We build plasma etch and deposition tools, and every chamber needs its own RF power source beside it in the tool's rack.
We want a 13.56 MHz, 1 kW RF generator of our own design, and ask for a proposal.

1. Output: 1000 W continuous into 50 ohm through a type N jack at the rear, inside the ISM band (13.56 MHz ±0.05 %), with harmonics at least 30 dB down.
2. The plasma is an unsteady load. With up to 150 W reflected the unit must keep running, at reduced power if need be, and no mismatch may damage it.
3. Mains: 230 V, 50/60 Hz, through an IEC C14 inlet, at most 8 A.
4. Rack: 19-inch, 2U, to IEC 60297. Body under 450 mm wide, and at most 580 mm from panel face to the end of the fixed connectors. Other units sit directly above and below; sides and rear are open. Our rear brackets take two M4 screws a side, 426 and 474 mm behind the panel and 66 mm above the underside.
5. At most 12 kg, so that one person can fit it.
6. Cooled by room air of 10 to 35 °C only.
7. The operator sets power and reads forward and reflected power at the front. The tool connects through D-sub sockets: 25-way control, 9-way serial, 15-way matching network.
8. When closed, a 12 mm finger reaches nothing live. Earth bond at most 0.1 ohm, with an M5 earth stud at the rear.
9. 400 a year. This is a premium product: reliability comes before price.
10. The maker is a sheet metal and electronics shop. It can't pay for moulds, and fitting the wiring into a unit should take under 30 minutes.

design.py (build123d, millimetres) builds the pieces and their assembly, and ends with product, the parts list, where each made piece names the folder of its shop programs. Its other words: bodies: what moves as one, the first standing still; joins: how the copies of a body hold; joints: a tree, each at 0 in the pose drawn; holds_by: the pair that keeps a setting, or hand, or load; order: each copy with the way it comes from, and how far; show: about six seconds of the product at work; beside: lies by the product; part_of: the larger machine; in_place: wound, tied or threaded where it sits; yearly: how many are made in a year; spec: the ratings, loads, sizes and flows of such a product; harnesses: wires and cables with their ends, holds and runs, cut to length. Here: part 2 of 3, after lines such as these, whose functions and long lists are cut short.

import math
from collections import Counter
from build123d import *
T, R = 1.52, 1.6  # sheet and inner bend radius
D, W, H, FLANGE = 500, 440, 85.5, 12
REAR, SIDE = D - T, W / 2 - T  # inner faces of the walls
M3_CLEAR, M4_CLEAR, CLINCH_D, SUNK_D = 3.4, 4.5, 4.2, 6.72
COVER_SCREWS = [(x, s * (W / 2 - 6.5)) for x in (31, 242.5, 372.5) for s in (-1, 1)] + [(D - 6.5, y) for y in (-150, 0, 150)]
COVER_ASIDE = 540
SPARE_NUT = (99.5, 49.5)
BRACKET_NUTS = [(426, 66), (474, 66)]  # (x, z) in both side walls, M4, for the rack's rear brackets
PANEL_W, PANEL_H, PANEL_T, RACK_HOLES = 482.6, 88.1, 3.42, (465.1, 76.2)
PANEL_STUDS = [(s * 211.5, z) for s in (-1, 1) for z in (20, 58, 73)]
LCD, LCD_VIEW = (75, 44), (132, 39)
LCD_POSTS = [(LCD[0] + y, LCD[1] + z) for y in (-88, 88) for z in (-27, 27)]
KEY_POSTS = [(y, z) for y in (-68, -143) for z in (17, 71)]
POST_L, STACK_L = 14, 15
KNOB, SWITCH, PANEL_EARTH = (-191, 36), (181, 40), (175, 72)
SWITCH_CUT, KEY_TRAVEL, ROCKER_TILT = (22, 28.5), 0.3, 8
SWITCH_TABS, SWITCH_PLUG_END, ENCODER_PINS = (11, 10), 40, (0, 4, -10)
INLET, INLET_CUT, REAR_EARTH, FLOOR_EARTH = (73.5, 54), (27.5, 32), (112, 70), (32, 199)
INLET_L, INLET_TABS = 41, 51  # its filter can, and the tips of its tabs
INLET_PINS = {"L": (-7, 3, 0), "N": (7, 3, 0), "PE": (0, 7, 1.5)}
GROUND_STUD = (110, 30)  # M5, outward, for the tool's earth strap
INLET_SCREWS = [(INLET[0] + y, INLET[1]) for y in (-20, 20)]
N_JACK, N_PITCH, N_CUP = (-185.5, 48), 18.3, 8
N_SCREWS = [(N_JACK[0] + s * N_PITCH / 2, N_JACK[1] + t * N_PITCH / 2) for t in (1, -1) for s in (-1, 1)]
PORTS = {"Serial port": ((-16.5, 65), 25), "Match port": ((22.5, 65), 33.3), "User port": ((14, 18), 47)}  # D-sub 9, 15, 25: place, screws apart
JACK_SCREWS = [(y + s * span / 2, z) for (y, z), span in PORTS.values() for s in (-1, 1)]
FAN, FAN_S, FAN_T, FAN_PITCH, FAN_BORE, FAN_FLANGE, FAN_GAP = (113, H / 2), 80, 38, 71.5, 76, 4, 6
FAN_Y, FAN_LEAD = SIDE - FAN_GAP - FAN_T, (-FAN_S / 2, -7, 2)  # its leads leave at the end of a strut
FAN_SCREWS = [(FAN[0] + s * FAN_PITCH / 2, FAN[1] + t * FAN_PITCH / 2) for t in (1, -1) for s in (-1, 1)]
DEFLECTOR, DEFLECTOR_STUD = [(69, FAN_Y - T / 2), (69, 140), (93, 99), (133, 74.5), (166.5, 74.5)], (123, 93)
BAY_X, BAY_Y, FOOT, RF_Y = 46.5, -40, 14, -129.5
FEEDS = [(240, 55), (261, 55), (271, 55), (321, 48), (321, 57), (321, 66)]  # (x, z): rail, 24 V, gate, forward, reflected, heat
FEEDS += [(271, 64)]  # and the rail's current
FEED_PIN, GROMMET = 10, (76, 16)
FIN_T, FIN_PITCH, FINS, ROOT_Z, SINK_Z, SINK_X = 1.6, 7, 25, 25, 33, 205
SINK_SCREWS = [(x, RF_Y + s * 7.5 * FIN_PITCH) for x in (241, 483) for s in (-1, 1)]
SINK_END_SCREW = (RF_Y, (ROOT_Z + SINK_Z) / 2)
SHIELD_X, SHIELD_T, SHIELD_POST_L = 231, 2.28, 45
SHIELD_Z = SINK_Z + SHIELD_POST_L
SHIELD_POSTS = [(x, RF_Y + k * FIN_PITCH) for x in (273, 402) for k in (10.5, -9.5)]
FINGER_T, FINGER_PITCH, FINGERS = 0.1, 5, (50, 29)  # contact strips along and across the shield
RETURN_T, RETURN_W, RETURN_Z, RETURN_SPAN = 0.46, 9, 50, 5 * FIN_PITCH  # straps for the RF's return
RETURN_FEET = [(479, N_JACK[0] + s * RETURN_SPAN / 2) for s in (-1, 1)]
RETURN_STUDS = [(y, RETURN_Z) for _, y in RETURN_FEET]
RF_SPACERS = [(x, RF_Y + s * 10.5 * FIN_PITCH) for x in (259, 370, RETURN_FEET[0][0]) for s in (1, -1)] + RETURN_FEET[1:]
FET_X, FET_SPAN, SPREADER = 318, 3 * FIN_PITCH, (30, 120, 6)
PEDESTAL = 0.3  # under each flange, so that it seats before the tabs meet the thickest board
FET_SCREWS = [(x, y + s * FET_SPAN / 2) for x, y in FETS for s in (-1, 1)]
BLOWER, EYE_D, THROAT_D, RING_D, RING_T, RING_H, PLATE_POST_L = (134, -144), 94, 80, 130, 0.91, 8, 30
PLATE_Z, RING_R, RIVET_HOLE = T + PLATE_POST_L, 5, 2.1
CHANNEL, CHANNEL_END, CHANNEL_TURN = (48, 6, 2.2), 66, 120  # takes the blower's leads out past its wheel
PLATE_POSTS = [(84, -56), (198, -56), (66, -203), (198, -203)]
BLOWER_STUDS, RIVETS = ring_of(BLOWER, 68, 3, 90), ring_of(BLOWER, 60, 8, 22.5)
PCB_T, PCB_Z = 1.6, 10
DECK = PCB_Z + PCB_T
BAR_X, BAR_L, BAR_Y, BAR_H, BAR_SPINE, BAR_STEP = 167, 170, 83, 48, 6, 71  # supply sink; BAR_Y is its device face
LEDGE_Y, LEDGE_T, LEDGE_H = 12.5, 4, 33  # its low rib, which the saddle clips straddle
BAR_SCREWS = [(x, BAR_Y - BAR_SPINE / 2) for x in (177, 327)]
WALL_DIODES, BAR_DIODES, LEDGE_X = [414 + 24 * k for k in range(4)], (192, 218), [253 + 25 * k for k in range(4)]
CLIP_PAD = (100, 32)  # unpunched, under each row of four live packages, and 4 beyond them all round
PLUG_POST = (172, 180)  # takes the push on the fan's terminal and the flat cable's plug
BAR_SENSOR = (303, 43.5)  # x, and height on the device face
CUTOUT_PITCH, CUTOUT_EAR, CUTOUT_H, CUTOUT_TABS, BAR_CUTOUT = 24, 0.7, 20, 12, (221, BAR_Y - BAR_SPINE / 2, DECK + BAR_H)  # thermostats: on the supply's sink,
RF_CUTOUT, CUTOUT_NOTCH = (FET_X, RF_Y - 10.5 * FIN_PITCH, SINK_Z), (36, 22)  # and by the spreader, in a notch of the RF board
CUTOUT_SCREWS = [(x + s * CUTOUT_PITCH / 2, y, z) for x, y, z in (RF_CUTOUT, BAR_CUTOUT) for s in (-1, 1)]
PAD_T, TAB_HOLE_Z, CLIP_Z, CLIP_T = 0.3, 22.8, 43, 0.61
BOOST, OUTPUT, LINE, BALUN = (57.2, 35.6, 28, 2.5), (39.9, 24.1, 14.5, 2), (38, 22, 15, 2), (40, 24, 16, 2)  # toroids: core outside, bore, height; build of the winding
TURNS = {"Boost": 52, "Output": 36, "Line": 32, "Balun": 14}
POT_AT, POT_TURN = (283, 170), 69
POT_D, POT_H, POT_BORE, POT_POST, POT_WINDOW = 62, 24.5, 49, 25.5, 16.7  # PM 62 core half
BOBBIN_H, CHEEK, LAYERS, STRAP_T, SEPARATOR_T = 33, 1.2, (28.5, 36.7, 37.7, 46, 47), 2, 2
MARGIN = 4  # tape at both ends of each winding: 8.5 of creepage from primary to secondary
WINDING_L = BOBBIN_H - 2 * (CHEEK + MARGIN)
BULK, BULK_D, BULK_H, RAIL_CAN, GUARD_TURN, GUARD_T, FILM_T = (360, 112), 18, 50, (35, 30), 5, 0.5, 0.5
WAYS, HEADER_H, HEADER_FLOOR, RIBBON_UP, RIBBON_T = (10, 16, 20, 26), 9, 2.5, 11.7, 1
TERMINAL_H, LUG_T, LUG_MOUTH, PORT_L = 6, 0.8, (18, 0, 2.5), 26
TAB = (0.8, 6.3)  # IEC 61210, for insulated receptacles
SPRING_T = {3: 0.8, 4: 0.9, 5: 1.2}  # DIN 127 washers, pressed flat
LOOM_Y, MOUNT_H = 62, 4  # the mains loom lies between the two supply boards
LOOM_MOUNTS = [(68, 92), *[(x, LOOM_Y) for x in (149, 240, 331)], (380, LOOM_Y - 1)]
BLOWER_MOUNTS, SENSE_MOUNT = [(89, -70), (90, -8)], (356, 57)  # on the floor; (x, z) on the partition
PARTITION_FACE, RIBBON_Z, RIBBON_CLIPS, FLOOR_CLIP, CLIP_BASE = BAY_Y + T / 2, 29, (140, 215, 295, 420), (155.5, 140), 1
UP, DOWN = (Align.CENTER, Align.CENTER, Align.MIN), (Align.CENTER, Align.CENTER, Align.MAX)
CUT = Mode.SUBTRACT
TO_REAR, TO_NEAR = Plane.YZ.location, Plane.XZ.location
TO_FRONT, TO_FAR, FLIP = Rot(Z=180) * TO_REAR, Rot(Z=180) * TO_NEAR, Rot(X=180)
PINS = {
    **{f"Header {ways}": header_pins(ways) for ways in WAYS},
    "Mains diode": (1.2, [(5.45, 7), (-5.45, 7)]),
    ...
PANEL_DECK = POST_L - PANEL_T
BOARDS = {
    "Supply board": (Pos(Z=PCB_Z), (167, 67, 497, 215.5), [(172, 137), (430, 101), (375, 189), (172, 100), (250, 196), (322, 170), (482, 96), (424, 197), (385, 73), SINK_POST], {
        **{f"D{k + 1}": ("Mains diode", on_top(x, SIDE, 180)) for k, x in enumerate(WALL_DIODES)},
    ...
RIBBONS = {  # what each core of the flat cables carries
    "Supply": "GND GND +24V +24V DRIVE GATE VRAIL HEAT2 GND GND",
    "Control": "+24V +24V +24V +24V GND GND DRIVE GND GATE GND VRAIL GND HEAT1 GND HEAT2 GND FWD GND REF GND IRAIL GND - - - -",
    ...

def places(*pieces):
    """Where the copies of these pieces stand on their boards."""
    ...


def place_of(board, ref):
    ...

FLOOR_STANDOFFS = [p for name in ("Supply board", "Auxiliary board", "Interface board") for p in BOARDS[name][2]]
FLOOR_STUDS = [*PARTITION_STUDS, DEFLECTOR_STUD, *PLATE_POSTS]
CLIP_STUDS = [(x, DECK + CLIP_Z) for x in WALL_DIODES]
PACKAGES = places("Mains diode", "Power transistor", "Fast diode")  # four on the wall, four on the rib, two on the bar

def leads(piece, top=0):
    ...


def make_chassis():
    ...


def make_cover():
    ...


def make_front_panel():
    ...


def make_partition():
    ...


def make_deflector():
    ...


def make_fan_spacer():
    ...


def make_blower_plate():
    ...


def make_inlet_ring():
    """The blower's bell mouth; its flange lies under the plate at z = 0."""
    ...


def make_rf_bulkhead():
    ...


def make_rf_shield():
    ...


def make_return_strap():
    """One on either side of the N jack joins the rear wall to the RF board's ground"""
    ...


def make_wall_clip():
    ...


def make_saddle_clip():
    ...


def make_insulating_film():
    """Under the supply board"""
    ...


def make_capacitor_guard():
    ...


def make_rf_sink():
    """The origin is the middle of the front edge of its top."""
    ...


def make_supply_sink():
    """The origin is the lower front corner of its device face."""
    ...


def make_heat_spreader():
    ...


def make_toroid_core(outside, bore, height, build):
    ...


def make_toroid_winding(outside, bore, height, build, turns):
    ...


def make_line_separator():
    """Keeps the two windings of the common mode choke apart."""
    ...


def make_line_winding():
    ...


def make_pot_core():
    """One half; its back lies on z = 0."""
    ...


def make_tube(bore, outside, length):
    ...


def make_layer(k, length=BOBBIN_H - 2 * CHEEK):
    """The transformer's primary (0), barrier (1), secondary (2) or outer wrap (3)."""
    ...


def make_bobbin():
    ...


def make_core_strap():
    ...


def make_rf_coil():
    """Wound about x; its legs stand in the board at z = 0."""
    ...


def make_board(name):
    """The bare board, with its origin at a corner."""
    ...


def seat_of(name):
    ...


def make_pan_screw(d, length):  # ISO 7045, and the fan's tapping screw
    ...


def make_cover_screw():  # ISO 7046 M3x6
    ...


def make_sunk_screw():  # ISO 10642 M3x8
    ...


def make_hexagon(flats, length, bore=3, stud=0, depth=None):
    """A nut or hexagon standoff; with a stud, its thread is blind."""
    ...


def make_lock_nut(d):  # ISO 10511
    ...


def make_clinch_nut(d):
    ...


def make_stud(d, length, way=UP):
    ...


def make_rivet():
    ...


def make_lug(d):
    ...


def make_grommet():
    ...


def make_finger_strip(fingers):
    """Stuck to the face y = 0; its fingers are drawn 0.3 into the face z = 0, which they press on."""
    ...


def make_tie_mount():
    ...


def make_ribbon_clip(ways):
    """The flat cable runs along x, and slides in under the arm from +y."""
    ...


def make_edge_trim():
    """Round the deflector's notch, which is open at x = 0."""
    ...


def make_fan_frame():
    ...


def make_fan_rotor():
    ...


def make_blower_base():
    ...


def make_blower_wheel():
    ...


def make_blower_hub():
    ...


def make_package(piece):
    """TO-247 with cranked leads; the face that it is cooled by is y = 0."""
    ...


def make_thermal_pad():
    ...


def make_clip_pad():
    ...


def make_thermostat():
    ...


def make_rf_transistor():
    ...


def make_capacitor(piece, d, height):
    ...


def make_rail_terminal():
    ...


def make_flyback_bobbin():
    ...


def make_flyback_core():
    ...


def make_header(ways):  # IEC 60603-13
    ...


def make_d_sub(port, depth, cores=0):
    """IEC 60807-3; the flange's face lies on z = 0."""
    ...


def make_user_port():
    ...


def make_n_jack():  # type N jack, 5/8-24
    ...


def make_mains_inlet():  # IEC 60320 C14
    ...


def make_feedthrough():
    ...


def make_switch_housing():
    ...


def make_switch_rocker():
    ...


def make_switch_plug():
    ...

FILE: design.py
def make_display_board():
    with BuildPart() as board:
        Box(182, 65, PCB_T, align=UP)
        with Locations(*[Vector(p) - Vector(LCD) for p in LCD_POSTS]):
            Hole(1.6)
        with Locations((place_of("Control", "J4").position.Y - LCD[0], 0, PCB_T)):  # socket for the control board
            Box(6.4, 30.6, STACK_L - HEADER_FLOOR, align=UP)
    return board.part


def make_display_bezel():
    with BuildPart() as bezel:
        Box(160, 52, 10, align=DOWN)
        add(make_display_screen(), mode=CUT)
    return bezel.part


def make_display_screen():
    with BuildPart() as screen:
        Box(*LCD_VIEW, 10, align=DOWN)
    return screen.part


def make_key_switch():
    with BuildPart() as body:
        Box(12, 12, 3.5, align=UP)
        with Locations((0, 0, 3.5)):
            Hole(3.5, 1 + KEY_TRAVEL)
        leads("Key switch", 1.3)
    return body.part


def make_key_button():
    with BuildPart() as button:
        with Locations((0, 0, 2.5)):
            Cylinder(3.4, 13.5, align=UP)
        fillet(button.edges().sort_by(Axis.Z)[-1], 0.6)
    return button.part


def make_encoder_body():
    with BuildPart() as body:
        Box(12, 12, 6.5, align=DOWN)
        Cylinder(3.5, 7, align=UP)
        Cylinder(2.55, 7, align=UP, mode=CUT)
        with Locations(ENCODER_PINS), GridLocations(2.5, 1, 3, 1):
            Box(0.8, 0.4, 3.5, align=UP)
    return body.part


def make_encoder_shaft():
    with BuildPart() as shaft:
        Cylinder(2.5, 8, align=UP)
        with Locations((0, 0, 7.3)):
            Cylinder(3, 7.7, align=UP)
        with Locations((0, 4.5, 8)):
            Box(6, 6, 7, align=UP, mode=CUT)  # the flat that the knob drives
    return shaft.part


def make_knob():
    with BuildPart() as knob:
        with BuildSketch(Plane.XY.offset(PANEL_T + 1)):
            Circle(15)
            with PolarLocations(15.8, 24):
                Circle(1.5, mode=CUT)
        extrude(amount=12.5)
        Cylinder(8, 8.2, align=UP, mode=CUT)
        add(make_encoder_shaft(), mode=CUT)
    return knob.part


def flat(points, z, turn=Location()):
    return [Pos(x, y, z) * turn for x, y in points]


def across(points, x, turn=TO_REAR):
    return [Pos(x, y, z) * turn for y, z in points]


def along(points, y, turn=TO_NEAR):
    return [Pos(x, y, z) * turn for x, z in points]


def copies(piece, spots, shift=Location()):
    return [spot * shift * piece for spot in spots]


POT = place_of("Supply", "T1") * Rot(Z=POT_TURN)
CORE_ENDS = [POT * Pos(Z=2 * POT_H + STRAP_T), POT * Pos(Z=-PCB_T) * FLIP]
SEPARATOR = Pos(-SEPARATOR_T / 2) * TO_REAR
COILS = POT * Pos(Z=POT_H - BOBBIN_H / 2 + CHEEK)
MARGINS = [COILS, COILS * Pos(Z=MARGIN + WINDING_L)]
FAN_SEAT, BLOWER_SEAT = Pos(FAN[0], FAN_Y, FAN[1]) * TO_FAR, Pos(*BLOWER, T)
SWITCH_SEAT, KNOB_SEAT = Pos(-PANEL_T, *SWITCH) * TO_FRONT, Pos(0, *KNOB) * TO_FRONT
EARTHS = [Pos(REAR, *REAR_EARTH) * TO_FRONT * Rot(Z=-90), Pos(*FLOOR_EARTH, T) * Rot(Z=25), Pos(0, *PANEL_EARTH) * TO_REAR]
RAIL_LUGS, RF_DECK = [p * Pos(Z=TERMINAL_H) for p in places("Rail terminal")], SINK_Z + SPREADER[2] + PCB_T
GROUND, SENSOR = Pos(D, *GROUND_STUD) * TO_REAR, Pos(BAR_SENSOR[0], BAR_Y, DECK + BAR_SENSOR[1]) * TO_FAR
MOUNTS = flat(LOOM_MOUNTS + BLOWER_MOUNTS, T) + along([SENSE_MOUNT], PARTITION_FACE, TO_FAR)
INLET_SEAT, SHIELD_MIDDLE = Pos(D, *INLET) * TO_REAR, (SHIELD_X + REAR) / 2
# Joints that heat up and cool down, or carry the rail's or the RF's return, are sprung
SPRUNG = [flat(FET_SCREWS, RF_DECK + PEDESTAL), [p * Pos(0, PAD_T + 5, TAB_HOLE_Z) * TO_FAR for p in PACKAGES[8:]], [p * Pos(Z=LUG_T) for p in RAIL_LUGS],
          [SENSOR * Pos(Z=LUG_T)], across(RETURN_STUDS, REAR - RETURN_T, TO_FRONT),
          flat(RF_SPACERS[:-2], RF_DECK) + flat(RETURN_FEET, RF_DECK + RETURN_T), flat(FLOOR_STANDOFFS, DECK)]
FET_HEADS, DIODE_HEADS, RAIL_HEADS, SENSOR_HEADS, RETURN_NUTS, RF_HEADS, BOARD_HEADS = ([p * Pos(Z=SPRING_T[3]) for p in row] for row in SPRUNG)

if __name__ == "__main__":
    m3x6, m3x8, m3x12, m3x16 = (make_pan_screw(3, length) for length in (6, 8, 12, 16))
    m3_nut, m4_nut, m4_lock_nut = make_hexagon(5.5, 2.4), make_hexagon(7, 3.2, 4), make_lock_nut(4)
    assembly = Compound(children=[
        Location() * make_chassis(),  # Chassis-1
        Pos(0, COVER_ASIDE) * make_cover(),  # Cover-1
        *copies(make_cover_screw(), [Pos(20 + 10 * k, COVER_ASIDE - W / 2 - 10) * FLIP for k in range(len(COVER_SCREWS))]),  # Cover screw
        *copies(make_clinch_nut(3), flat(COVER_SCREWS, H - T, FLIP) + across(N_SCREWS + INLET_SCREWS, REAR, TO_FRONT) + flat([SPARE_NUT], T)),  # Clinch nut
        *copies(make_clinch_nut(4), along(BRACKET_NUTS, -SIDE, TO_FAR) + along(BRACKET_NUTS, SIDE)),  # Bracket nut
        *copies(make_tube(3, CLINCH_D, PCB_Z), flat([*FLOOR_STANDOFFS, PLUG_POST], 0)),  # Floor standoff
        *copies(make_tube(3, CLINCH_D, ROOT_Z), flat(SINK_SCREWS, 0)),  # Sink standoff
        *copies(make_stud(3, 6), flat(FLOOR_STUDS, 0) + along(CLIP_STUDS, W / 2) + across(RETURN_STUDS, D, TO_FRONT)),  # Stud
        *copies(m3_nut, flat(FLOOR_STUDS[:6], 2 * T) + along(CLIP_STUDS, SIDE - CLIP_T) + RETURN_NUTS),  # Nut
        *copies(make_stud(4, 12), [p * Pos(Z=-t) for p, t in zip(EARTHS, (T, T, PANEL_T))]),  # Earth stud
        *copies(make_lug(4), EARTHS),  # Earth lug
        *copies(make_tube(4.1, 7.6, SPRING_T[4]), EARTHS, Pos(Z=LUG_T)),  # Earth washer
        *copies(m4_nut, EARTHS, Pos(Z=LUG_T + SPRING_T[4])),  # Earth nut
        GROUND * Pos(Z=-T) * make_stud(5, 20),  # Ground stud-1
        *copies(make_hexagon(8, 4.7, 5), [GROUND, GROUND * Pos(Z=6.7 + SPRING_T[5])]),  # Ground nut
        *copies(make_tube(5.3, 10, 1), [GROUND * Pos(Z=z) for z in (4.7, 5.7)]),  # Ground washer
        GROUND * Pos(Z=6.7) * make_tube(5.1, 9.2, SPRING_T[5]),  # Ground lock washer-1
        *copies(make_tie_mount(), MOUNTS),  # Tie mount

        Location() * make_partition(),  # Partition-1
        *copies(make_feedthrough(), along(FEEDS, BAY_Y + T / 2, TO_FAR)),  # Feedthrough
        *copies(m4_nut, along(FEEDS, BAY_Y - T / 2)),  # Feedthrough nut
        *copies(make_grommet(), along([GROMMET], BAY_Y)),  # Grommet
        BLOWER_SEAT * make_blower_base(),  # Blower base-1
        BLOWER_SEAT * make_blower_wheel(),  # Blower wheel-1
        BLOWER_SEAT * make_blower_hub(),  # Blower hub-1
        *copies(make_stud(3, 8), flat(BLOWER_STUDS, 0)),  # Blower stud
        *copies(make_lock_nut(3), flat(BLOWER_STUDS, 2 * T)),  # Blower nut
        *copies(make_hexagon(5.5, PLATE_POST_L), flat(PLATE_POSTS, T)),  # Plate post
        Pos(Z=PLATE_Z) * make_blower_plate(),  # Blower plate-1
        Pos(*BLOWER, PLATE_Z) * make_inlet_ring(),  # Inlet ring-1
        *copies(make_rivet(), flat(RIVETS, PLATE_Z + T)),  # Rivet
        *copies(m3x6, flat(PLATE_POSTS, PLATE_Z + T)),  # Plate screw

        Pos(SINK_X, RF_Y, SINK_Z) * make_rf_sink(),  # RF heat sink-1
        Location() * make_rf_bulkhead(),  # RF bulkhead-1
        *copies(m3x16, flat(SINK_SCREWS[:2], SINK_Z + T) + flat(SINK_SCREWS[2:], SINK_Z) + FET_HEADS),  # Sink screw
        *copies(m3x8, across([SINK_END_SCREW], D) + across(N_SCREWS, D + 2) + across(INLET_SCREWS, D + 3)),  # Rear screw
        Pos(FET_X, RF_Y, SINK_Z) * make_heat_spreader(),  # Heat spreader-1
        *copies(make_hexagon(5.5, SPREADER[2], stud=6, depth=4.5), flat(RF_SPACERS, SINK_Z)),  # RF spacer
        seat_of("RF board") * make_board("RF board"),  # RF board-1
        *copies(m3x6, RF_HEADS),  # RF screw
        *copies(make_thermostat(), [Pos(RF_CUTOUT), Pos(BAR_CUTOUT)]),  # Thermostat
        *copies(m3x6, [Pos(p) for p in CUTOUT_SCREWS], Pos(Z=CUTOUT_EAR)),  # Thermostat screw
        *copies(make_rf_transistor(), places("RF transistor")),  # RF transistor
        *copies(make_rf_coil(), places("RF coil")),  # RF coil
        *copies(make_toroid_core(*BALUN), places("Balun winding")),  # Balun core
        *copies(make_toroid_winding(*BALUN, TURNS["Balun"]), places("Balun winding")),  # Balun winding
        Pos(D, *N_JACK) * TO_REAR * make_n_jack(),  # N jack-1
        *copies(make_return_strap(), [Pos(Y=y) for _, y in RETURN_FEET]),  # Return strap
        *copies(make_hexagon(5.5, SHIELD_POST_L, stud=6, depth=8), flat(SHIELD_POSTS, SINK_Z)),  # Shield post
        Pos(Z=SHIELD_Z) * make_rf_shield(),  # RF shield-1
        *copies(make_sunk_screw(), flat(SHIELD_POSTS, SHIELD_Z + SHIELD_T)),  # Shield screw
        *copies(make_finger_strip(FINGERS[0]), [Pos(SHIELD_MIDDLE, -SIDE, SHIELD_Z), Pos(SHIELD_MIDDLE, BAY_Y - T / 2, SHIELD_Z) * Rot(Z=180)]),  # Long finger strip
        *copies(make_finger_strip(FINGERS[1]), [Pos(SHIELD_X + T, RF_Y, SHIELD_Z) * Rot(Z=-90), Pos(REAR, RF_Y, SHIELD_Z) * TO_REAR * Rot(Z=180)]),  # Short finger strip

        Pos(Z=T) * make_insulating_film(),  # Insulating film-1
        seat_of("Supply board") * make_board("Supply board"),  # Supply board-1
        Pos(BAR_X, BAR_Y, DECK) * make_supply_sink(),  # Supply heat sink-1
        *copies(m3x8, flat(BAR_SCREWS, PCB_Z, FLIP) + SENSOR_HEADS),  # Bar screw
        SENSOR * make_lug(3),  # Sink sensor-1
        *copies(make_thermal_pad(), PACKAGES[8:]),  # Thermal pad
        *copies(make_clip_pad(), [Pos(REAR - 0.5 - CLIP_PAD[0] / 2, SIDE, DECK) * Rot(Z=180), Pos(sum(LEDGE_X) / 4, BAR_Y + LEDGE_Y, DECK)]),  # Clip pad
        *copies(make_package("Mains diode"), places("Mains diode")),  # Mains diode
        *copies(make_package("Fast diode"), places("Fast diode")),  # Fast diode
        *copies(make_package("Power transistor"), places("Power transistor")),  # Power transistor
        *copies(make_wall_clip(), PACKAGES[:4]),  # Wall clip
        *copies(make_saddle_clip(), PACKAGES[4:8]),  # Saddle clip
        *copies(m3x12, DIODE_HEADS),  # Diode screw
        *copies(make_toroid_core(*BOOST), places("Boost winding")),  # Boost core
        *copies(make_toroid_winding(*BOOST, TURNS["Boost"]), places("Boost winding")),  # Boost winding
        *copies(make_toroid_core(*OUTPUT), places("Output winding")),  # Output core
        *copies(make_toroid_winding(*OUTPUT, TURNS["Output"]), places("Output winding")),  # Output winding
        place_of("Supply", "L1") * make_toroid_core(*LINE),  # Line core-1
        *copies(make_line_winding(), places("Line winding")),  # Line winding
        place_of("Supply", "L1") * SEPARATOR * make_line_separator(),  # Line separator-1
        *copies(make_pot_core(), [POT, POT * Pos(Z=2 * POT_H) * FLIP]),  # Pot core
        COILS * Pos(Z=-CHEEK) * make_bobbin(),  # Bobbin-1
        *copies(make_layer(0, MARGIN), MARGINS),  # Primary margin
        COILS * Pos(Z=MARGIN) * make_layer(0, WINDING_L),  # Primary winding-1
        COILS * make_layer(1),  # Winding barrier-1
        *copies(make_layer(2, MARGIN), MARGINS),  # Secondary margin
        COILS * Pos(Z=MARGIN) * make_layer(2, WINDING_L),  # Secondary winding-1
        COILS * make_layer(3),  # Outer wrap-1
        POT * Pos(Z=2 * POT_H) * make_core_strap(),  # Core strap-1
        CORE_ENDS[0] * Pos(Z=6.7) * make_stud(4, 66, DOWN),  # Core rod-1
        *copies(make_tube(4.3, 9, 0.8), CORE_ENDS),  # Core washer
        *copies(m4_lock_nut, CORE_ENDS, Pos(Z=0.8)),  # Core nut
        *copies(make_capacitor("Bulk capacitor", BULK_D, BULK_H), places("Bulk capacitor")),  # Bulk capacitor
        Pos(BULK[0], BULK[1] - 10, DECK + BULK_H) * Rot(Z=GUARD_TURN) * make_capacitor_guard(),  # Capacitor guard-1
        *copies(make_rail_terminal(), places("Rail terminal")),  # Rail terminal
        *copies(make_lug(3), RAIL_LUGS),  # Rail lug
        *copies(m3x6, RAIL_HEADS),  # Rail screw
        *copies(make_tube(3.1, 6.2, SPRING_T[3]), sum(SPRUNG, [])),  # Lock washer

        FAN_SEAT * make_fan_frame(),  # Fan frame-1
        FAN_SEAT * make_fan_rotor(),  # Fan rotor-1
        FAN_SEAT * Pos(Z=FAN_T) * make_fan_spacer(),  # Fan spacer-1
        *copies(make_pan_screw(4, 20), along(FAN_SCREWS[:2], W / 2, TO_FAR)),  # Fan screw
        *copies(make_pan_screw(5.5, 13), along(FAN_SCREWS[2:], W / 2, TO_FAR)),  # Fan tapping screw
        *copies(m4_lock_nut, along(FAN_SCREWS[:2], FAN_Y + FAN_T - FAN_FLANGE) + along(FAN_SCREWS[:1], FAN_Y + FAN_FLANGE, TO_FAR)),  # Fan nut
        Location() * make_deflector(),  # Deflector-1
        Pos(DEFLECTOR[-1]) * make_edge_trim(),  # Edge trim-1
        *copies(make_pan_screw(4, 12), along(FAN_SCREWS[:1], FAN_Y - T)),  # Deflector screw

        seat_of("Auxiliary board") * make_board("Auxiliary board"),  # Auxiliary board-1
        *copies(make_capacitor("Rail capacitor", *RAIL_CAN), places("Rail capacitor")),  # Rail capacitor
        *copies(make_flyback_bobbin(), places("Flyback bobbin")),  # Flyback bobbin
        *copies(make_flyback_core(), places("Flyback bobbin")),  # Flyback core
        seat_of("Interface board") * make_board("Interface board"),  # Interface board-1
        *copies(m3x6, BOARD_HEADS),  # Board screw
        *copies(make_user_port(), places("User port")),  # User port
        Pos(REAR, *PORTS["Serial port"][0]) * TO_REAR * make_d_sub("Serial port", PORT_L, 9),  # Serial port-1
        Pos(REAR, *PORTS["Match port"][0]) * TO_REAR * make_d_sub("Match port", PORT_L, 15),  # Match port-1
        *copies(make_hexagon(4.75, 4.8, 2.84, 5, 4), across(JACK_SCREWS, D, TO_REAR * Rot(Z=30))),  # Jack screw
        INLET_SEAT * make_mains_inlet(),  # Mains inlet-1

        Pos(-PANEL_T) * TO_REAR * make_front_panel(),  # Front panel-1
        *copies(make_stud(4, 12), across(PANEL_STUDS, -PANEL_T)),  # Panel stud
        *copies(make_tube(4.3, 9, 0.8), across(PANEL_STUDS, T)),  # Panel washer
        *copies(m4_lock_nut, across(PANEL_STUDS, T + 0.8)),  # Panel nut
        *copies(make_tube(3, CLINCH_D, POST_L), across(LCD_POSTS + KEY_POSTS, -PANEL_T)),  # Panel standoff
        Pos(PANEL_DECK, *LCD) * TO_REAR * make_display_board(),  # Display board-1
        Pos(PANEL_DECK, *LCD) * TO_REAR * make_display_bezel(),  # Display bezel-1
        Pos(PANEL_DECK, *LCD) * TO_REAR * make_display_screen(),  # Display screen-1
        *copies(make_hexagon(5.5, STACK_L, stud=6, depth=6), across(LCD_POSTS, PANEL_DECK + PCB_T)),  # Stack post
        seat_of("Control board") * make_board("Control board"),  # Control board-1
        seat_of("Key board") * make_board("Key board"),  # Key board-1
        *copies(m3x6, across(LCD_POSTS, PANEL_DECK + 2 * PCB_T + STACK_L) + across(KEY_POSTS, PANEL_DECK + PCB_T)),  # Panel screw
        *copies(make_key_switch(), places("Key switch")),  # Key switch
        *copies(make_key_button(), places("Key switch")),  # Key button
        KNOB_SEAT * make_encoder_body(),  # Encoder body-1
        KNOB_SEAT * make_encoder_shaft(),  # Encoder shaft-1
        KNOB_SEAT * Pos(Z=PANEL_T) * make_hexagon(10, 2, 7),  # Encoder nut-1
        KNOB_SEAT * make_knob(),  # Knob-1
        SWITCH_SEAT * make_switch_housing(),  # Mains switch-1
        SWITCH_SEAT * Pos(Z=1.1) * Rot(X=ROCKER_TILT) * make_switch_rocker(),  # Switch rocker-1
        SWITCH_SEAT * make_switch_plug(),  # Switch plug-1

        *copies(make_header(10), places("Header 10")),  # Header 10
        *copies(make_header(16), places("Header 16")),  # Header 16
        *copies(make_header(20), places("Header 20")),  # Header 20
        *copies(make_header(26), places("Header 26")),  # Header 26
        *copies(make_ribbon_clip(20), along([(x, RIBBON_Z) for x in RIBBON_CLIPS], PARTITION_FACE, TO_FAR)),  # Wide ribbon clip
        Pos(*FLOOR_CLIP, T) * Rot(Z=90) * make_ribbon_clip(10),  # Narrow ribbon clip-1
    ])


def each(piece, last, first=1):
    return [f"{piece}-{n}" for n in range(first, last + 1)]


def fitted(board):
    """The copies that a board carries, by their references."""
    count = Counter()
    for name, (_, _, _, parts) in BOARDS.items():
        found = {ref: count.update([piece]) or f"{piece}-{count[piece]}" for ref, (piece, _) in parts.items()}
        if name == board + " board":
            return found


def made(material, finish, *names, **more):
    return {name: {"folder": name.lower().replace(" ", "_"), "material": material, "finish": finish, **more} for name in names}


def standard(size, *names):
    return {name: {"bought": size} for name in names}


def bought(name, material, finish, grams, *threads, **more):
    entry = {"bought": name, "material": material, "finish": finish, "grams": grams, "threads": threads, **more}
    return {key: value for key, value in entry.items() if value}


def thread(male, d, pitch, z0, z1, x=0):
    return {"male": male, "d": d, "pitch": pitch, "from": [x, 0, z0], "to": [x, 0, z1]}


def standoff(length, depth):
    return bought(f"male-female hexagon standoff M3 x {length} + 6, 5.5 across flats", "brass", "nickel", length / 5,
                  thread(True, 3, 0.5, 0, -6), thread(False, 3, 0.5, length, length - depth))


def d_sub(port, ways):
    return bought(f"D-sub socket for flat cable, {ways} ways, 4-40 inserts", "PBT", "zinc steel", 8,
                  *[thread(False, 2.84, 0.635, 0, -3, s * PORTS[port][1] / 2) for s in (-1, 1)])


def joined(how, others, *copies):
    return [[copy, other, how] for copy, other in zip(copies, others * len(copies))]


def put(copies, *moves, **more):
    """The moves lead from the copies' place outward."""
    return {"put": [copies] if isinstance(copies, str) else copies, "path": moves or [(0, 0, 100)], **more}


def group(name, first, *steps):
    return {"group": name, "steps": [{"put": [first]}, *steps]}


def wound(name):
    return group(name, f"{name} core-1", {"put": [f"{name} winding-1"], "in_place": "wound"})


# ---- Wiring

def way(place, direction):
    return (place * Pos(direction)).position - place.position


def end(on, by, place, at, out, row=(1, 0, 0), **more):
    """Where wires end on the copy that stands at this place, in its own coordinates."""
    return {"on": on, "by": by, "at": (place * Pos(at)).position, "out": way(place, out), "row": way(place, row), **more}


def socket(board, ref, **more):
    return {"board": board + " board-1", "ref": ref, **more}


def pad(board, ref, n):
    piece = BOARDS[board + " board"][3][ref][0]
    return end(board + " board-1", "solder", place_of(board, ref), PINS[piece][1][n - 1], Z)


def header(board, ref, leaves, **more):
    piece = BOARDS[board + " board"][3][ref][0]
    return end(fitted(board)[ref], piece.replace("Header", "IDC"), place_of(board, ref), (0, 0, HEADER_H), Z, exit=leaves, **more)


def earth_lug(n):
    return end(f"Earth stud-{n}", "ring M4", EARTHS[n - 1], LUG_MOUTH, X, Z, drawn=f"Earth lug-{n}", after=f"Earth lug-{n}")


def rail_lug(n):
    return end(f"Rail terminal-{n}", "ring M3", RAIL_LUGS[n - 1], LUG_MOUTH, X, Z, drawn=f"Rail lug-{n}", after=f"Rail lug-{n}")


def feed(n, side, out):
    """A feedthrough's pin, outside (1) or inside (-1) the RF bay."""
    x, z = FEEDS[n - 1]
    return {"on": f"Feedthrough-{n}", "by": "solder", "at": (x, PARTITION_FACE + side * FEED_PIN, z), "out": out}


def cutout(n, at):
    return end(f"Thermostat-{n}", "flag 6.3", Pos(at), (0, TAB[1] / 2, CUTOUT_H - 4), Y, pitch=CUTOUT_TABS)


def tie(n, d, heading, **more):
    """Round a bundle of this diameter, on a tie mount."""
    return {"tie": f"Tie mount-{n}", "at": (MOUNTS[n - 1] * Pos(Z=MOUNT_H + d / 2)).position, "along": heading, **more}


def covered(cover, *via):
    return {"via": via, "cover": cover}


def dressed(*via):
    return {"via": via, "dressed": True}


def harness(name, after, ends, runs, wires, **holds):
    return {"name": name, "after": after, "ends": ends, "holds": holds, "runs": runs, "wires": wires}


def ribbon(name, after, ends, run, **holds):
    """Between headers it goes pin to pin; at a D-sub port its cores go to the two rows in turn."""
    (a, b), nets, cores = ends, RIBBONS[name].split(), []
    for n, net in enumerate(nets, 1):
        pin = n if b != "port" else (n + 1) // 2 if n % 2 else (n + 1 + len(nets)) // 2
        cores.append([f"SPARE{n}" if net == "-" else net, str(n), str(pin), "grey", {"+24V": 0.2, "GND": 0.1}.get(net, 0.02)])
    return harness(name + " ribbon", after, ends, [run], [], **holds) | {"cables": [{"kind": f"ribbon {len(nets)}-way", "from": a, "to": b, "cores": cores}]}


def port_ribbon(name, ref):
    """The port comes crimped to its flat cable; the plug's last way stays empty."""
    (y, z), _ = PORTS[name + " port"]
    ends = {ref: header("Interface", ref, -X), "port": end(name + " port-1", "lead", Pos(REAR, y, z), (-PORT_L, 0, 0), -X, -Y, pitch=1.27)}
    return ribbon(name, "Jack screw-1", ends, [ref, 145, (415, y, 27), (397, y, 46), (415, y, z), "port"])


def tails(name, board, ref, core, nets, amps):
    """The ends of a toroid's own wire, from its rim straight down to the pads."""
    (d, points), ends, runs, wires = PINS[name + " winding"], {}, [], []
    for n, (point, net) in enumerate(zip(map(Vector, points), nets.split()), 1):
        rim = point.normalized() * (core[0] / 2 + core[3] + d / 2) + Z * core[2]
        ends |= {f"tail{n}": end(name + " winding-1", "lead", place_of(board, ref), rim, (point - rim).normalized()), f"pad{n}": pad(board, ref, n)}
        runs.append([f"tail{n}", round((point + Z - rim).length, 1), f"pad{n}"])
        wires.append([net, f"tail{n}.1", f"pad{n}.1", f"{math.pi * d * d / 4:.1f} mm2 enamel orange", amps])
    return harness(name + " tails", "@" + name, ends, runs, wires)


X, Y, Z = Vector(1, 0, 0), Vector(0, 1, 0), Vector(0, 0, 1)
LIVE, NEUTRAL, EARTH = (f"1.5 mm2 {colour}" for colour in ("brown", "blue", "green-yellow"))  # behind the inlet's 10 A fuse
RAIL, SIGNAL = "2.5 mm2 silicone red", "AWG22 PTFE "  # the rail's wire bears the 27 A that the supply gives into a short
DRIVEN = {2: ("+24V", SIGNAL + "red", 0.5), 3: ("GATE", SIGNAL + "white", 0.01)}  # by their feedthroughs
SENSED = {4: ("FWD", SIGNAL + "white", 0.01), 5: ("REF", SIGNAL + "grey", 0.01), 6: ("HEAT1", SIGNAL + "black", 0.01), 7: ("IRAIL", SIGNAL + "violet", 0.01)}


def feed_wires(ref, table):
    return [[net, f"{ref}.{pin}", f"feed{n}.1", *wire] for pin, (n, (net, *wire)) in enumerate(table.items(), 1)]


def mouth(board, ref):
    """Where the flat cable passes through the plug in this header."""
    return (place_of(board, ref) * Pos(Z=RIBBON_UP)).position


CONTROL_OUT, INTERFACE_OUT, INTERFACE_IN, SUPPLY_IN = mouth("Control", "J1"), mouth("Control", "J2"), mouth("Interface", "J1"), mouth("Supply", "J3")
IN_CLIP, CHEEK_SLOT = CLIP_BASE + RIBBON_T / 2, BOBBIN_H - CHEEK
RIBBON_Y = PARTITION_FACE + IN_CLIP
HARNESSES = [
    # On the boards, before these go in
    tails("Balun", "RF", "T1", BALUN, "R_BAL1 R_BAL2 R_F1 GND", 4.5), tails("Line", "Supply", "L1", LINE, "M_L M_L2 M_N M_N2", 6.5),

    tails("Boost", "Supply", "L3", BOOST, "M_RECT M_SWITCH", 6.5), tails("Output", "Supply", "L4", OUTPUT, "R_PULSE R_RAIL", 9),
    # The transformer's leads are its litz wire in sleeving; they leave through the slots in the bobbin's upper cheek
    harness("Primary leads", "Core nut-2",
            {"start": end("Bobbin-1", "lead", COILS, (3, -19, CHEEK_SLOT), (0, -1, 0.3)), "finish": end("Bobbin-1", "lead", COILS, (-3, -19, CHEEK_SLOT), (0, -1, 0.3)),
             "pad1": pad("Supply", "T1", 1), "pad2": pad("Supply", "T1", 2)},
            [["start", 135, (321, 160, 55), (334, 147, 52), (331, 126, 50), (314, 115, 48), (294, 116, 38), "pad1"], ["finish", 57, (316, 154, 49), "pad2"]],
            [["H_MID", "start.1", "pad1.1", "3.3 mm2 PTFE white", 8], ["M_HALF", "finish.1", "pad2.1", "3.3 mm2 PTFE white", 8]]),
    harness("Secondary leads", "Core nut-2",
            {"coil": end("Bobbin-1", "lead", COILS, (0, 21, CHEEK_SLOT), (0, 1, 0.3), pitch=3.5), **{f"pad{n}": pad("Supply", "T1", n) for n in (3, 4, 5)}},
            [covered("ties", "coil", 128, (232, 190, 52), (200, 178, 46), (187, 156, 44), "fork"), ["fork", 44, "pad3"], ["fork", 39, "pad4"], ["fork", 38, "pad5"]],
            [[net, f"coil.{n}", f"pad{n + 2}.1", "1.65 mm2 silicone black", amps] for n, net, amps in ((1, "R_A", 6.4), (2, "GND", 9), (3, "R_B", 6.4))],
            fork={"at": (194, 126, 38), "along": (0.4, -1, -0.3)}),
    # Sleeved, and bonded to the sink with silicone, as they pass packages at mains voltage
    harness("Sink sensors", "Bulk capacitor-1",
            {"J6": socket("Supply", "J6"), "cutout": cutout(2, BAR_CUTOUT), "sensor": end("Sink sensor-1", "lead", SENSOR, LUG_MOUTH, X, Y, pitch=1.2)},
            [covered("white sleeve", "J6", 42, (231, 122, 42), "fork"), covered("white sleeve", "fork", 38, "cutout"),
             covered("white sleeve", "fork", 48, (234, 92, 58), "bond", 31, "sensor")],
            [["GATE", "J6.1", "cutout.1", SIGNAL + "white", 0.01], ["COOL", "J6.2", "cutout.2", SIGNAL + "white", 0.01],
             ["HEAT2", "J6.3", "sensor.1", "AWG24 PTFE black", 0.001], ["GND", "J6.4", "sensor.2", "AWG24 PTFE black", 0.001]],
            fork={"at": (230, 114, 56), "along": (0, -1, 0.5)}, bond={"by": "glue", "on": "Supply heat sink-1", "at": (255, BAR_Y + 1.5, 55), "along": X}),

    # RF bay. The leads on both sides of the feedthroughs are soldered while the partition is on the bench; all return through the case
    harness("RF thermostat", "RF screw-1", {"J5": socket("RF", "J5"), "cutout": cutout(1, RF_CUTOUT)},
            [covered("twisted", "J5", 62, (296, -188, 63), (314, -182, 57), "cutout")],
            [["GATE", "J5.1", "cutout.1", SIGNAL + "white", 0.01], ["COOL", "J5.2", "cutout.2", SIGNAL + "white", 0.01]]),
    harness("RF rail", "Feedthrough nut-1", {"feed1": feed(1, -1, -Y), "J1": socket("RF", "J1", after="Nut-1")},
            [["feed1", 41, "J1"]], [["R_RAIL", "feed1.1", "J1.1", RAIL, 9]]),
    harness("RF drive", "Feedthrough nut-1", {"J2": socket("RF", "J2", after="Nut-1"), "feed2": feed(2, -1, -Y), "feed3": feed(3, -1, X)},
            [["J2", 55, (283, -64, 64), (268, -65, 60), "feed2"], ["J2", 36, (286, -54, 63), "feed3"]], feed_wires("J2", DRIVEN)),
    harness("RF sensors", "Feedthrough nut-1", {"J3": socket("RF", "J3", after="Nut-1"), **{f"feed{n}": feed(n, -1, -Y) for n in (4, 5, 6)}, "feed7": feed(7, -1, X)},
            [["J3", 36, (314, -62, 59), "feed4"], ["J3", 36, (312, -62, 64), "feed5"], ["J3", 36, (310, -61, 68), "feed6"], ["J3", 50, (297, -52, 68), "feed7"]],
            feed_wires("J3", SENSED)),
    harness("RF output", "Rear screw-2", {"J4": socket("RF", "J4"), "jack": end("N jack-1", "solder", Pos(D, *N_JACK), (-N_CUP, 0, 0), -X, Y)},
            [["J4", 15, "jack"]], [["R_OUT", "J4.1", "jack.1", "AWG16 PTFE white", 4.5]]),
    harness("Rail feed", "Feedthrough nut-1", {"J5": rail_lug(3), "feed1": feed(1, 1, -X)},
            [["J5", 56, (211, -21, 30), (214, -28, 48), "joint"], covered("blue shrink", "joint", 11, "feed1")], [["R_RAIL", "J5.1", "feed1.1", RAIL, 9]],
            joint={"at": Vector(feed(1, 1, -X)["at"]) - X * 12, "along": X}),
    harness("Drive", "Feedthrough nut-1", {"J7": socket("Auxiliary", "J7", out=-X, after="Rail screw-1"), **{f"feed{n}": feed(n, 1, Y) for n in DRIVEN}},
            [covered("twisted", "J7", 38, "fork"), ["fork", 25, "feed2"], ["fork", 24, "feed3"]], feed_wires("J7", DRIVEN),
            fork={"at": (270, -17, 40), "along": (-0.4, 0, 1)}),
    harness("Sensors", "Tie mount-8", {"J6": socket("Auxiliary", "J6", after="Rail screw-1"), **{f"feed{n}": feed(n, 1, X) for n in SENSED}},
            [covered("twisted", "J6", 68, (382, -24, 26), (378, -32, 50), "tie"), *[["tie", 36, f"feed{n}"] for n in (4, 5, 6)], ["tie", 87, (321, -25, 62), "feed7"]],
            feed_wires("J6", SENSED), tie=tie(8, 3, -X)),
    # Its lead is tied clear of the wheel before the plate goes on, and pushed through the grommet as the partition goes in
    harness("Blower", "Blower nut-1",
            {"motor": end("Blower base-1", "lead", BLOWER_SEAT * Rot(Z=CHANNEL_TURN), (CHANNEL_END, 0, CHANNEL[2] / 2), X, Y, pitch=1.6),
             "J8": socket("Auxiliary", "J8", after="Board screw-11")},
            [covered("sleeve", "motor", 23, "inner", 80, (GROMMET[0], -60, 12), (GROMMET[0], BAY_Y, GROMMET[1]), (GROMMET[0], -20, 12), "outer"),
             covered("twisted", "outer", 54, (110, 0, 8), (111, 16, 12), "J8")],
            [["BLOWER", "motor.1", "J8.1", "AWG22 red", 1.1], ["GND", "motor.2", "J8.2", "AWG22 black", 1.1]],
            inner=tie(6, 3.7, -X), outer=tie(7, 3.7, X, after="Nut-1")),

    # Mains. Four cores in one sleeve: from the inlet to the front switch, and from there back to the supply board
    harness("Earth", "Earth lug-1", {"inlet": end("Mains inlet-1", "spade 6.3", INLET_SEAT * Pos(Z=-INLET_TABS), INLET_PINS["PE"], -Z, Y), "stud": earth_lug(1)},
            [["inlet", 118, (428, 84, 66), (443, 96, 66), (470, 98, 60), (485, 108, 41), "stud"]], [["PE", "inlet.1", "stud.1", EARTH]]),
    harness("Mains", "Earth nut-1",
            {"inlet": end("Mains inlet-1", "spade 6.3", INLET_SEAT, (0, INLET_PINS["L"][1], -INLET_TABS), -Z, Y,
                          pins={pole: (INLET_SEAT * Pos(Z=-INLET_TABS) * Pos(INLET_PINS[pole])).position for pole in "LN"}),
             "switch": end("Mains switch-1", "spade 6.3", SWITCH_SEAT, (0, 0, -SWITCH_PLUG_END), -Z, drawn="Switch plug-1", after="Switch plug-1",
                           pins={str(n): (SWITCH_SEAT * Pos(Z=-SWITCH_PLUG_END) * tab).position for n, tab in enumerate(GridLocations(*SWITCH_TABS, 2, 2), 1)}),
             "J1": socket("Supply", "J1")},
            [covered("sleeve", "switch", 108, (52, 168, 34), (58, 135, 16), "tie1", 100, (76, 69, 8), "tie2", 91, "tie3", 91, "tie4", 49, "tie5"),
             covered("twisted", "tie5", 92, (410, 58, 16), (416, 66, 48), "inlet"), covered("twisted", "tie5", 72, (416, 63, 14), (425, 76, 18), "J1")],
            [["L", "inlet.L", "switch.3", LIVE, 6.5], ["N", "inlet.N", "switch.1", NEUTRAL, 6.5],
             ["M_LIVE", "switch.4", "J1.1", LIVE, 6.5], ["M_N", "switch.2", "J1.3", NEUTRAL, 6.5]],
            tie1=tie(1, 8, -Y), **{f"tie{n}": tie(n, 8, X) for n in (2, 3, 4, 5)}),
    harness("Panel bond", "Earth lug-3", {"panel": earth_lug(3), "floor": earth_lug(2)},
            [["panel", 106, (12, 202, 68), (36, 206, 50), (54, 209, 24), "floor"]], [["PE", "panel.1", "floor.1", EARTH]]),

    # Front panel and flat cables. The one to the interface is folded twice, and lies behind the feedthroughs' leads
    harness("Encoder", "Knob-1", {"encoder": end("Encoder body-1", "solder", KNOB_SEAT, ENCODER_PINS, -Z, -X, pitch=2.5), "J2": socket("Key", "J2")},
            [covered("bonded", "encoder", 68, (25, -194, 45), (33, -176, 57), "J2")],
            [[net, f"encoder.{n}", f"J2.{n}", "AWG26 grey", 0.001] for n, net in enumerate(("TURN_A", "GND", "TURN_B"), 1)]),
    ribbon("Key", "Knob-1", {"control": header("Control", "J3", -Y), "keys": header("Key", "J1", Y)}, ["control", 58, "keys"]),
    port_ribbon("Serial", "J3"), port_ribbon("Match", "J4"),
    ribbon("Interface", "Panel nut-4", {"control": header("Control", "J2", -Z), "interface": header("Interface", "J1", Y)},
           dressed("control", 205, *[(x, INTERFACE_OUT.Y, z) for x, z in ((INTERFACE_OUT.X, 24), (60, 22), (70, 42), (84, 49), (109, 48), (109, RIBBON_Z))],
                   (109, RIBBON_Y, RIBBON_Z), "clip1", 75, "clip2", 80, "clip3", 125, "clip4", 114,
                   *[(INTERFACE_IN.X, y, z) for y, z in ((RIBBON_Y, RIBBON_Z), (RIBBON_Y, 48), (-17, 48), (-17, INTERFACE_IN.Z))], "interface"),
           **{f"clip{n}": {"by": f"Wide ribbon clip-{n}", "at": (x, RIBBON_Y, RIBBON_Z), "along": X} for n, x in enumerate(RIBBON_CLIPS, 1)}),
    ribbon("Control", "Panel nut-4", {"control": header("Control", "J1", -Z), "auxiliary": header("Auxiliary", "J2", -X)},
           ["control", 135, *[(x, CONTROL_OUT.Y, z) for x, z in ((50, 40), (70, 51), (95, 57), (117, 46), (124, 28))], "auxiliary"]),

    # Supplies. The rail's link goes through the deflector's notch first, then the flat cable over it
    harness("Bus", "Capacitor guard-1", {"J2": socket("Supply", "J2"), "J1": socket("Auxiliary", "J1")},
            [covered("red sleeve", "J2", 83, (338, 187, 56), (358, 173, 62), "bond", 100, (395, 97, 60), "neck"), ["neck", 54, (392, 33, 22), "J1"]],
            [["P_GND", "J2.1", "J1.1", "AWG20 600 V black", 0.4], ["P_VCC", "J2.2", "J1.2", "AWG20 600 V grey", 0.2],
             ["M_AUX>M_FEED", "J2.4", "J1.4", "AWG20 600 V brown", 0.2]],
            bond={"by": "glue", "on": "Capacitor guard-1", "at": (376, 139, 65), "along": (0.5, -1, 0)}, neck={"at": (401, 54, 40), "along": (0, -1, -0.7)}),
    harness("Rail link", "Rail lug-1", {"supply": rail_lug(1), "auxiliary": rail_lug(2)},
            [dressed("supply", 124, (142, 122, 25), (132, 122, 28), (124, 121, 25), (120, 119, 17), (123, 117, 9), (131, 115, 6), (145, 112, 6), (154, 107, 7),
                     (158, 98, 10), (159, 80, 19), "auxiliary")], [["R_RAIL", "supply.1", "auxiliary.1", RAIL, 9]]),
    ribbon("Supply", "Rail screw-1", {"auxiliary": header("Auxiliary", "J3", Y), "supply": header("Supply", "J3", -X)},
           dressed("auxiliary", 110, (152, 100, SUPPLY_IN.Z), (154.5, 125, T + IN_CLIP), "clip", 78,
                   (159, 173, T + IN_CLIP), (160.5, 182, SUPPLY_IN.Z), (160.5, SUPPLY_IN.Y, SUPPLY_IN.Z), "supply"),
           clip={"by": "Narrow ribbon clip-1", "at": (*FLOOR_CLIP, T + IN_CLIP), "along": Y}),
    harness("Fan", "Fan screw-1", {"fan": end("Fan frame-1", "lead", FAN_SEAT, FAN_LEAD, -X, Y, pitch=1.5), "J5": socket("Supply", "J5", after="Rail screw-1")},
            [covered("twisted", "fan", 48, (161, 168, 37), (153, 162, 26), "J5")], [["+24V", "fan.1", "J5.1", "AWG24 red", 0.4], ["GND", "fan.2", "J5.2", "AWG24 black", 0.4]]),
]

FAN_UNIT, BLOWER_UNIT = "axial fan 80 x 80 x 38, 24 V 9 W", "motorised radial impeller 120 x 27 on a spider, 24 V 25 W"
DISPLAY_UNIT, SWITCH_UNIT = "graphic LCD module 240 x 64, 5 V 1 W", "rocker switch, two-pole, 250 V 16 A"
KEY_UNIT, ENCODER_UNIT = "tactile switch 12 x 12 x 16, 12 V 50 mA", "rotary encoder, 24 detents, 6 mm D shaft, 5 V"
FLYBACK_UNIT = "flyback transformer ETD 34, 390 V to 24 V, 70 W"
WOUND = [*each("Primary margin", 2), "Primary winding-1", "Winding barrier-1", *each("Secondary margin", 2), "Secondary winding-1", "Outer wrap-1"]
SHEET, BRIGHT = "aluminium 5052-H32", "aluminium"
ABOVE, BELOW, FRONT, BACK, NEAR, FAR = (0, 0, 100), (0, 0, -30), (-30, 0, 0), (45, 0, 0), (0, -20, 0), (0, 20, 0)

product = {
    "name": "13.56 MHz 1 kW RF generator",
    "yearly": 400,
    "pieces": {
        **made(SHEET, BRIGHT, "Chassis", "Cover", "Partition", "Inlet ring", "RF bulkhead", "RF shield"),
        **made(SHEET, "light grey paint", "Front panel"),
        **made(SHEET, "#b4c2bc paint", "Deflector"),
        **made(SHEET, "#2b3038 paint", "Blower plate"),
        **made("aluminium 6063-T6", "#24272c anodised", "RF heat sink", "Supply heat sink"),
        **made("copper", "nickel", "Heat spreader"),
        **made("copper", "silver", "RF coil", "Return strap"),
        **made("stainless spring steel 301", "stainless steel", "Wall clip", flexible=True),
        **made("acetal (POM)", "black plastic", "Fan spacer"),
        **made("polyester film", "white plastic", "Insulating film", "Capacitor guard"),
        **made("G10 laminate", "#d8d4c0 plastic", "Line separator"),
        **made("phenolic laminate", "#6b4a42 plastic", "Core strap"),
        **made("copper winding", "copper", "Boost winding", "Output winding", "Line winding", "Balun winding", "Primary winding", "Secondary winding"),
        **made("insulation winding", "yellow plastic", "Winding barrier", "Primary margin", "Secondary margin", "Outer wrap"),
        **made("FR4", "#1f6b45 plastic", *BOARDS),
        "Cover screw": bought("countersunk screw ISO 7046 M3 x 6", "steel", "zinc steel", 0.3, thread(True, 3, 0.5, -1.65, -6)),
        **standard("ISO7045 M3x6", "RF screw", "Thermostat screw", "Plate screw", "Rail screw", "Board screw", "Panel screw"),
        **standard("ISO7045 M3x8", "Rear screw", "Bar screw"),
        **standard("ISO7045 M3x12", "Diode screw"),
        **standard("ISO7045 M3x16", "Sink screw"),
        **standard("ISO7045 M4x12", "Deflector screw"),
        **standard("ISO7045 M4x20", "Fan screw"),
        "Fan tapping screw": bought("thread-forming fan screw 5.5 x 13, low head", "steel", "zinc steel", 2.5, thread(True, 5.5, -1.8, 0, -13)),
        "Core rod": {"bought": "ROD M4x66", "material": "stainless steel 304"},
        **standard("ISO10642 M3x8", "Shield screw"),
        **standard("ISO4032 M3", "Nut"),
        **standard("ISO4032 M4", "Earth nut", "Feedthrough nut"),
        **standard("ISO10511 M3", "Blower nut"),
        **standard("ISO10511 M4", "Core nut", "Fan nut", "Panel nut"),
        **standard("ISO4032 M5", "Ground nut"),
        **standard("ISO7089 M4", "Core washer", "Panel washer"),
        **standard("ISO7089 M5", "Ground washer"),
        "Ground lock washer": bought("spring lock washer M5, DIN 127 B, 5.1 x 9.2 x 1.2", "zinc steel", "zinc steel", 0.4),
        "Lock washer": bought("spring lock washer M3, DIN 127 B, 3.1 x 6.2 x 0.8", "zinc steel", "zinc steel", 0.1),
        "Earth washer": bought("spring lock washer M4, DIN 127 B, 4.1 x 7.6 x 0.9", "zinc steel", "zinc steel", 0.2),
        **standard("CLINCH M3", "Clinch nut"),
        **standard("CLINCH M4", "Bracket nut"),
        **standard("STANDOFF M3x10", "Floor standoff"),
        **standard("STANDOFF M3x14", "Panel standoff"),
        **standard("STANDOFF M3x25", "Sink standoff"),
        **standard("STUD M3x6", "Stud"),
        **standard("STUD M3x8", "Blower stud"),
        **standard("STUD M4x12", "Earth stud", "Panel stud"),
        **standard("STUD M5x20", "Ground stud"),
        **standard("RIVET 2x2.43", "Rivet"),
        "Plate post": bought("female hexagon standoff M3 x 30, 5.5 across flats", "brass", "nickel", 5, thread(False, 3, 0.5, 0, PLATE_POST_L)),
        "RF spacer": standoff(SPREADER[2], 4.5), "Shield post": standoff(SHIELD_POST_L, 8), "Stack post": standoff(STACK_L, 6),
        "Jack screw": bought("D-sub jack screw 4-40", "brass", "nickel", 1, thread(True, 2.84, 0.635, 0, -5)),
        "Encoder nut": bought("panel nut M7 x 0.75", "brass", "nickel", 1, thread(False, 7, 0.75, 0, 2)),
        "Earth lug": bought("crimp ring terminal M4, 1.5-2.5 mm2", "copper", "#2f62c0 plastic", 1),
        "Rail lug": bought("crimp ring terminal M3, 1.5-2.5 mm2", "copper", "#2f62c0 plastic", 1),
        "Rail terminal": bought("PCB screw terminal M3, 30 A", "brass", "tin", 2, thread(False, 3, 0.5, TERMINAL_H, 0)),
        "Tie mount": bought("adhesive cable tie mount 19 x 19", "PA6", "#c9c4b4 plastic", 1),
        "Wide ribbon clip": bought("adhesive flat cable clip for 20 ways", "PA6", "light grey plastic", 1),
        "Narrow ribbon clip": bought("adhesive flat cable clip for 10 ways", "PA6", "light grey plastic", 0.6),
        "Edge trim": bought("adhesive-lined grommet edging for a 1.5 mm panel, 50 long", "PA6", "black plastic", 0.5),
        "Grommet": bought("rubber grommet for a 10 mm hole, 1.5 mm panel", "rubber", "black rubber", 0.5),
        "Feedthrough": bought("feedthrough capacitor M4, 1 nF 250 V 10 A", "brass", "nickel", 2, thread(True, 4, 0.7, 0, -6)),
        "N jack": bought("type N flange jack, 50 ohm", "brass", "nickel", 30, thread(True, 15.88, 1.058, 8, 18.5), hosted=True),
        "Mains inlet": bought("IEC 60320 C14 inlet with fuse and mains filter in a steel can, 250 V 10 A", "PA6", "zinc steel", 60),  # 5 x 20, T 10 A, in the live pole
        "Serial port": d_sub("Serial port", 9), "Match port": d_sub("Match port", 15),
        "User port": bought("right-angle D-sub socket, 25 ways, 4-40 inserts", "PBT", "zinc steel", 12, *[
            {"male": False, "d": 2.84, "pitch": 0.635, "from": [0, y, z], "to": [-3, y, z]}
            for y, z in [(s * PORTS["User port"][1] / 2, PORTS["User port"][0][1] - DECK) for s in (-1, 1)]]),
        "Fan frame": bought(FAN_UNIT, "PBT", "black plastic", 120), "Fan rotor": bought(FAN_UNIT, "PBT", "black plastic", 70),
        "Blower base": bought(BLOWER_UNIT, "steel", "zinc steel", 150), "Blower wheel": bought(BLOWER_UNIT, "aluminium", "aluminium", 50),
        "Blower hub": bought(BLOWER_UNIT, "steel", "black paint", 90),
        "Display board": bought(DISPLAY_UNIT, "FR4", "#1f6b45 plastic", 45), "Display bezel": bought(DISPLAY_UNIT, "steel", "black paint", 40),
        "Display screen": bought(DISPLAY_UNIT, "glass", "blue, lit", 70),
        "Mains switch": bought(SWITCH_UNIT, "PA6", "black plastic", 10), "Switch rocker": bought(SWITCH_UNIT, "PA6", "black plastic", 2),
        "Switch plug": bought("receptacle housing for four 6.3 mm tabs, 250 V 16 A", "PA6", "white plastic", 8),
        "Key switch": bought(KEY_UNIT, "PA6", "black plastic", 1), "Key button": bought(KEY_UNIT, "PA6", "dark grey plastic", 0.5),
        "Encoder body": bought(ENCODER_UNIT, "zinc", "zinc steel", 5, thread(True, 7, 0.75, 0, 7)),
        "Encoder shaft": bought(ENCODER_UNIT, "aluminium", "aluminium", 1),
        "Knob": bought("push-on knob 30 mm for a 6 mm D shaft", "ABS", "dark grey plastic", 7),
        "Mains diode": bought("rectifier diode TO-247, 1200 V 40 A", "epoxy", "black plastic", 6),
        "Fast diode": bought("silicon carbide diode TO-247, 1200 V 20 A", "epoxy", "black plastic", 6),
        "Power transistor": bought("MOSFET TO-247, 600 V 35 A", "epoxy", "black plastic", 6),
        "RF transistor": bought("flanged RF power MOSFET, 1000 V 10 A, 140 pF output capacitance, 0.35 K/W to its flange", "ceramic", "white plastic", 8),
        "Saddle clip": bought("snap-on retaining clip for a TO-247 on a 4 mm rib", "phosphor bronze", "brass", 2.5, flexible=True),
        "Thermal pad": bought("self-adhesive insulating thermal pad TO-247", "silicone", "#c0605c rubber", 0.3),
        "Clip pad": bought("self-adhesive insulating thermal pad 100 x 32 x 0.3, unpunched, 4 kV", "silicone", "#c0605c rubber", 2),
        "Thermostat": bought("bimetal disc thermostat with gold contacts, 85 C, opens when hot", "phenolic", "black plastic", 6),
        "Sink sensor": bought("NTC thermistor 10k in an M3 ring lug", "copper", "black plastic", 1.5),
        **{f"{name} finger strip": bought(f"self-adhesive RF finger strip, {n * FINGER_PITCH} long", "beryllium copper", "tin", n / 25, flexible=True)
           for name, n in zip(("Long", "Short"), FINGERS)},
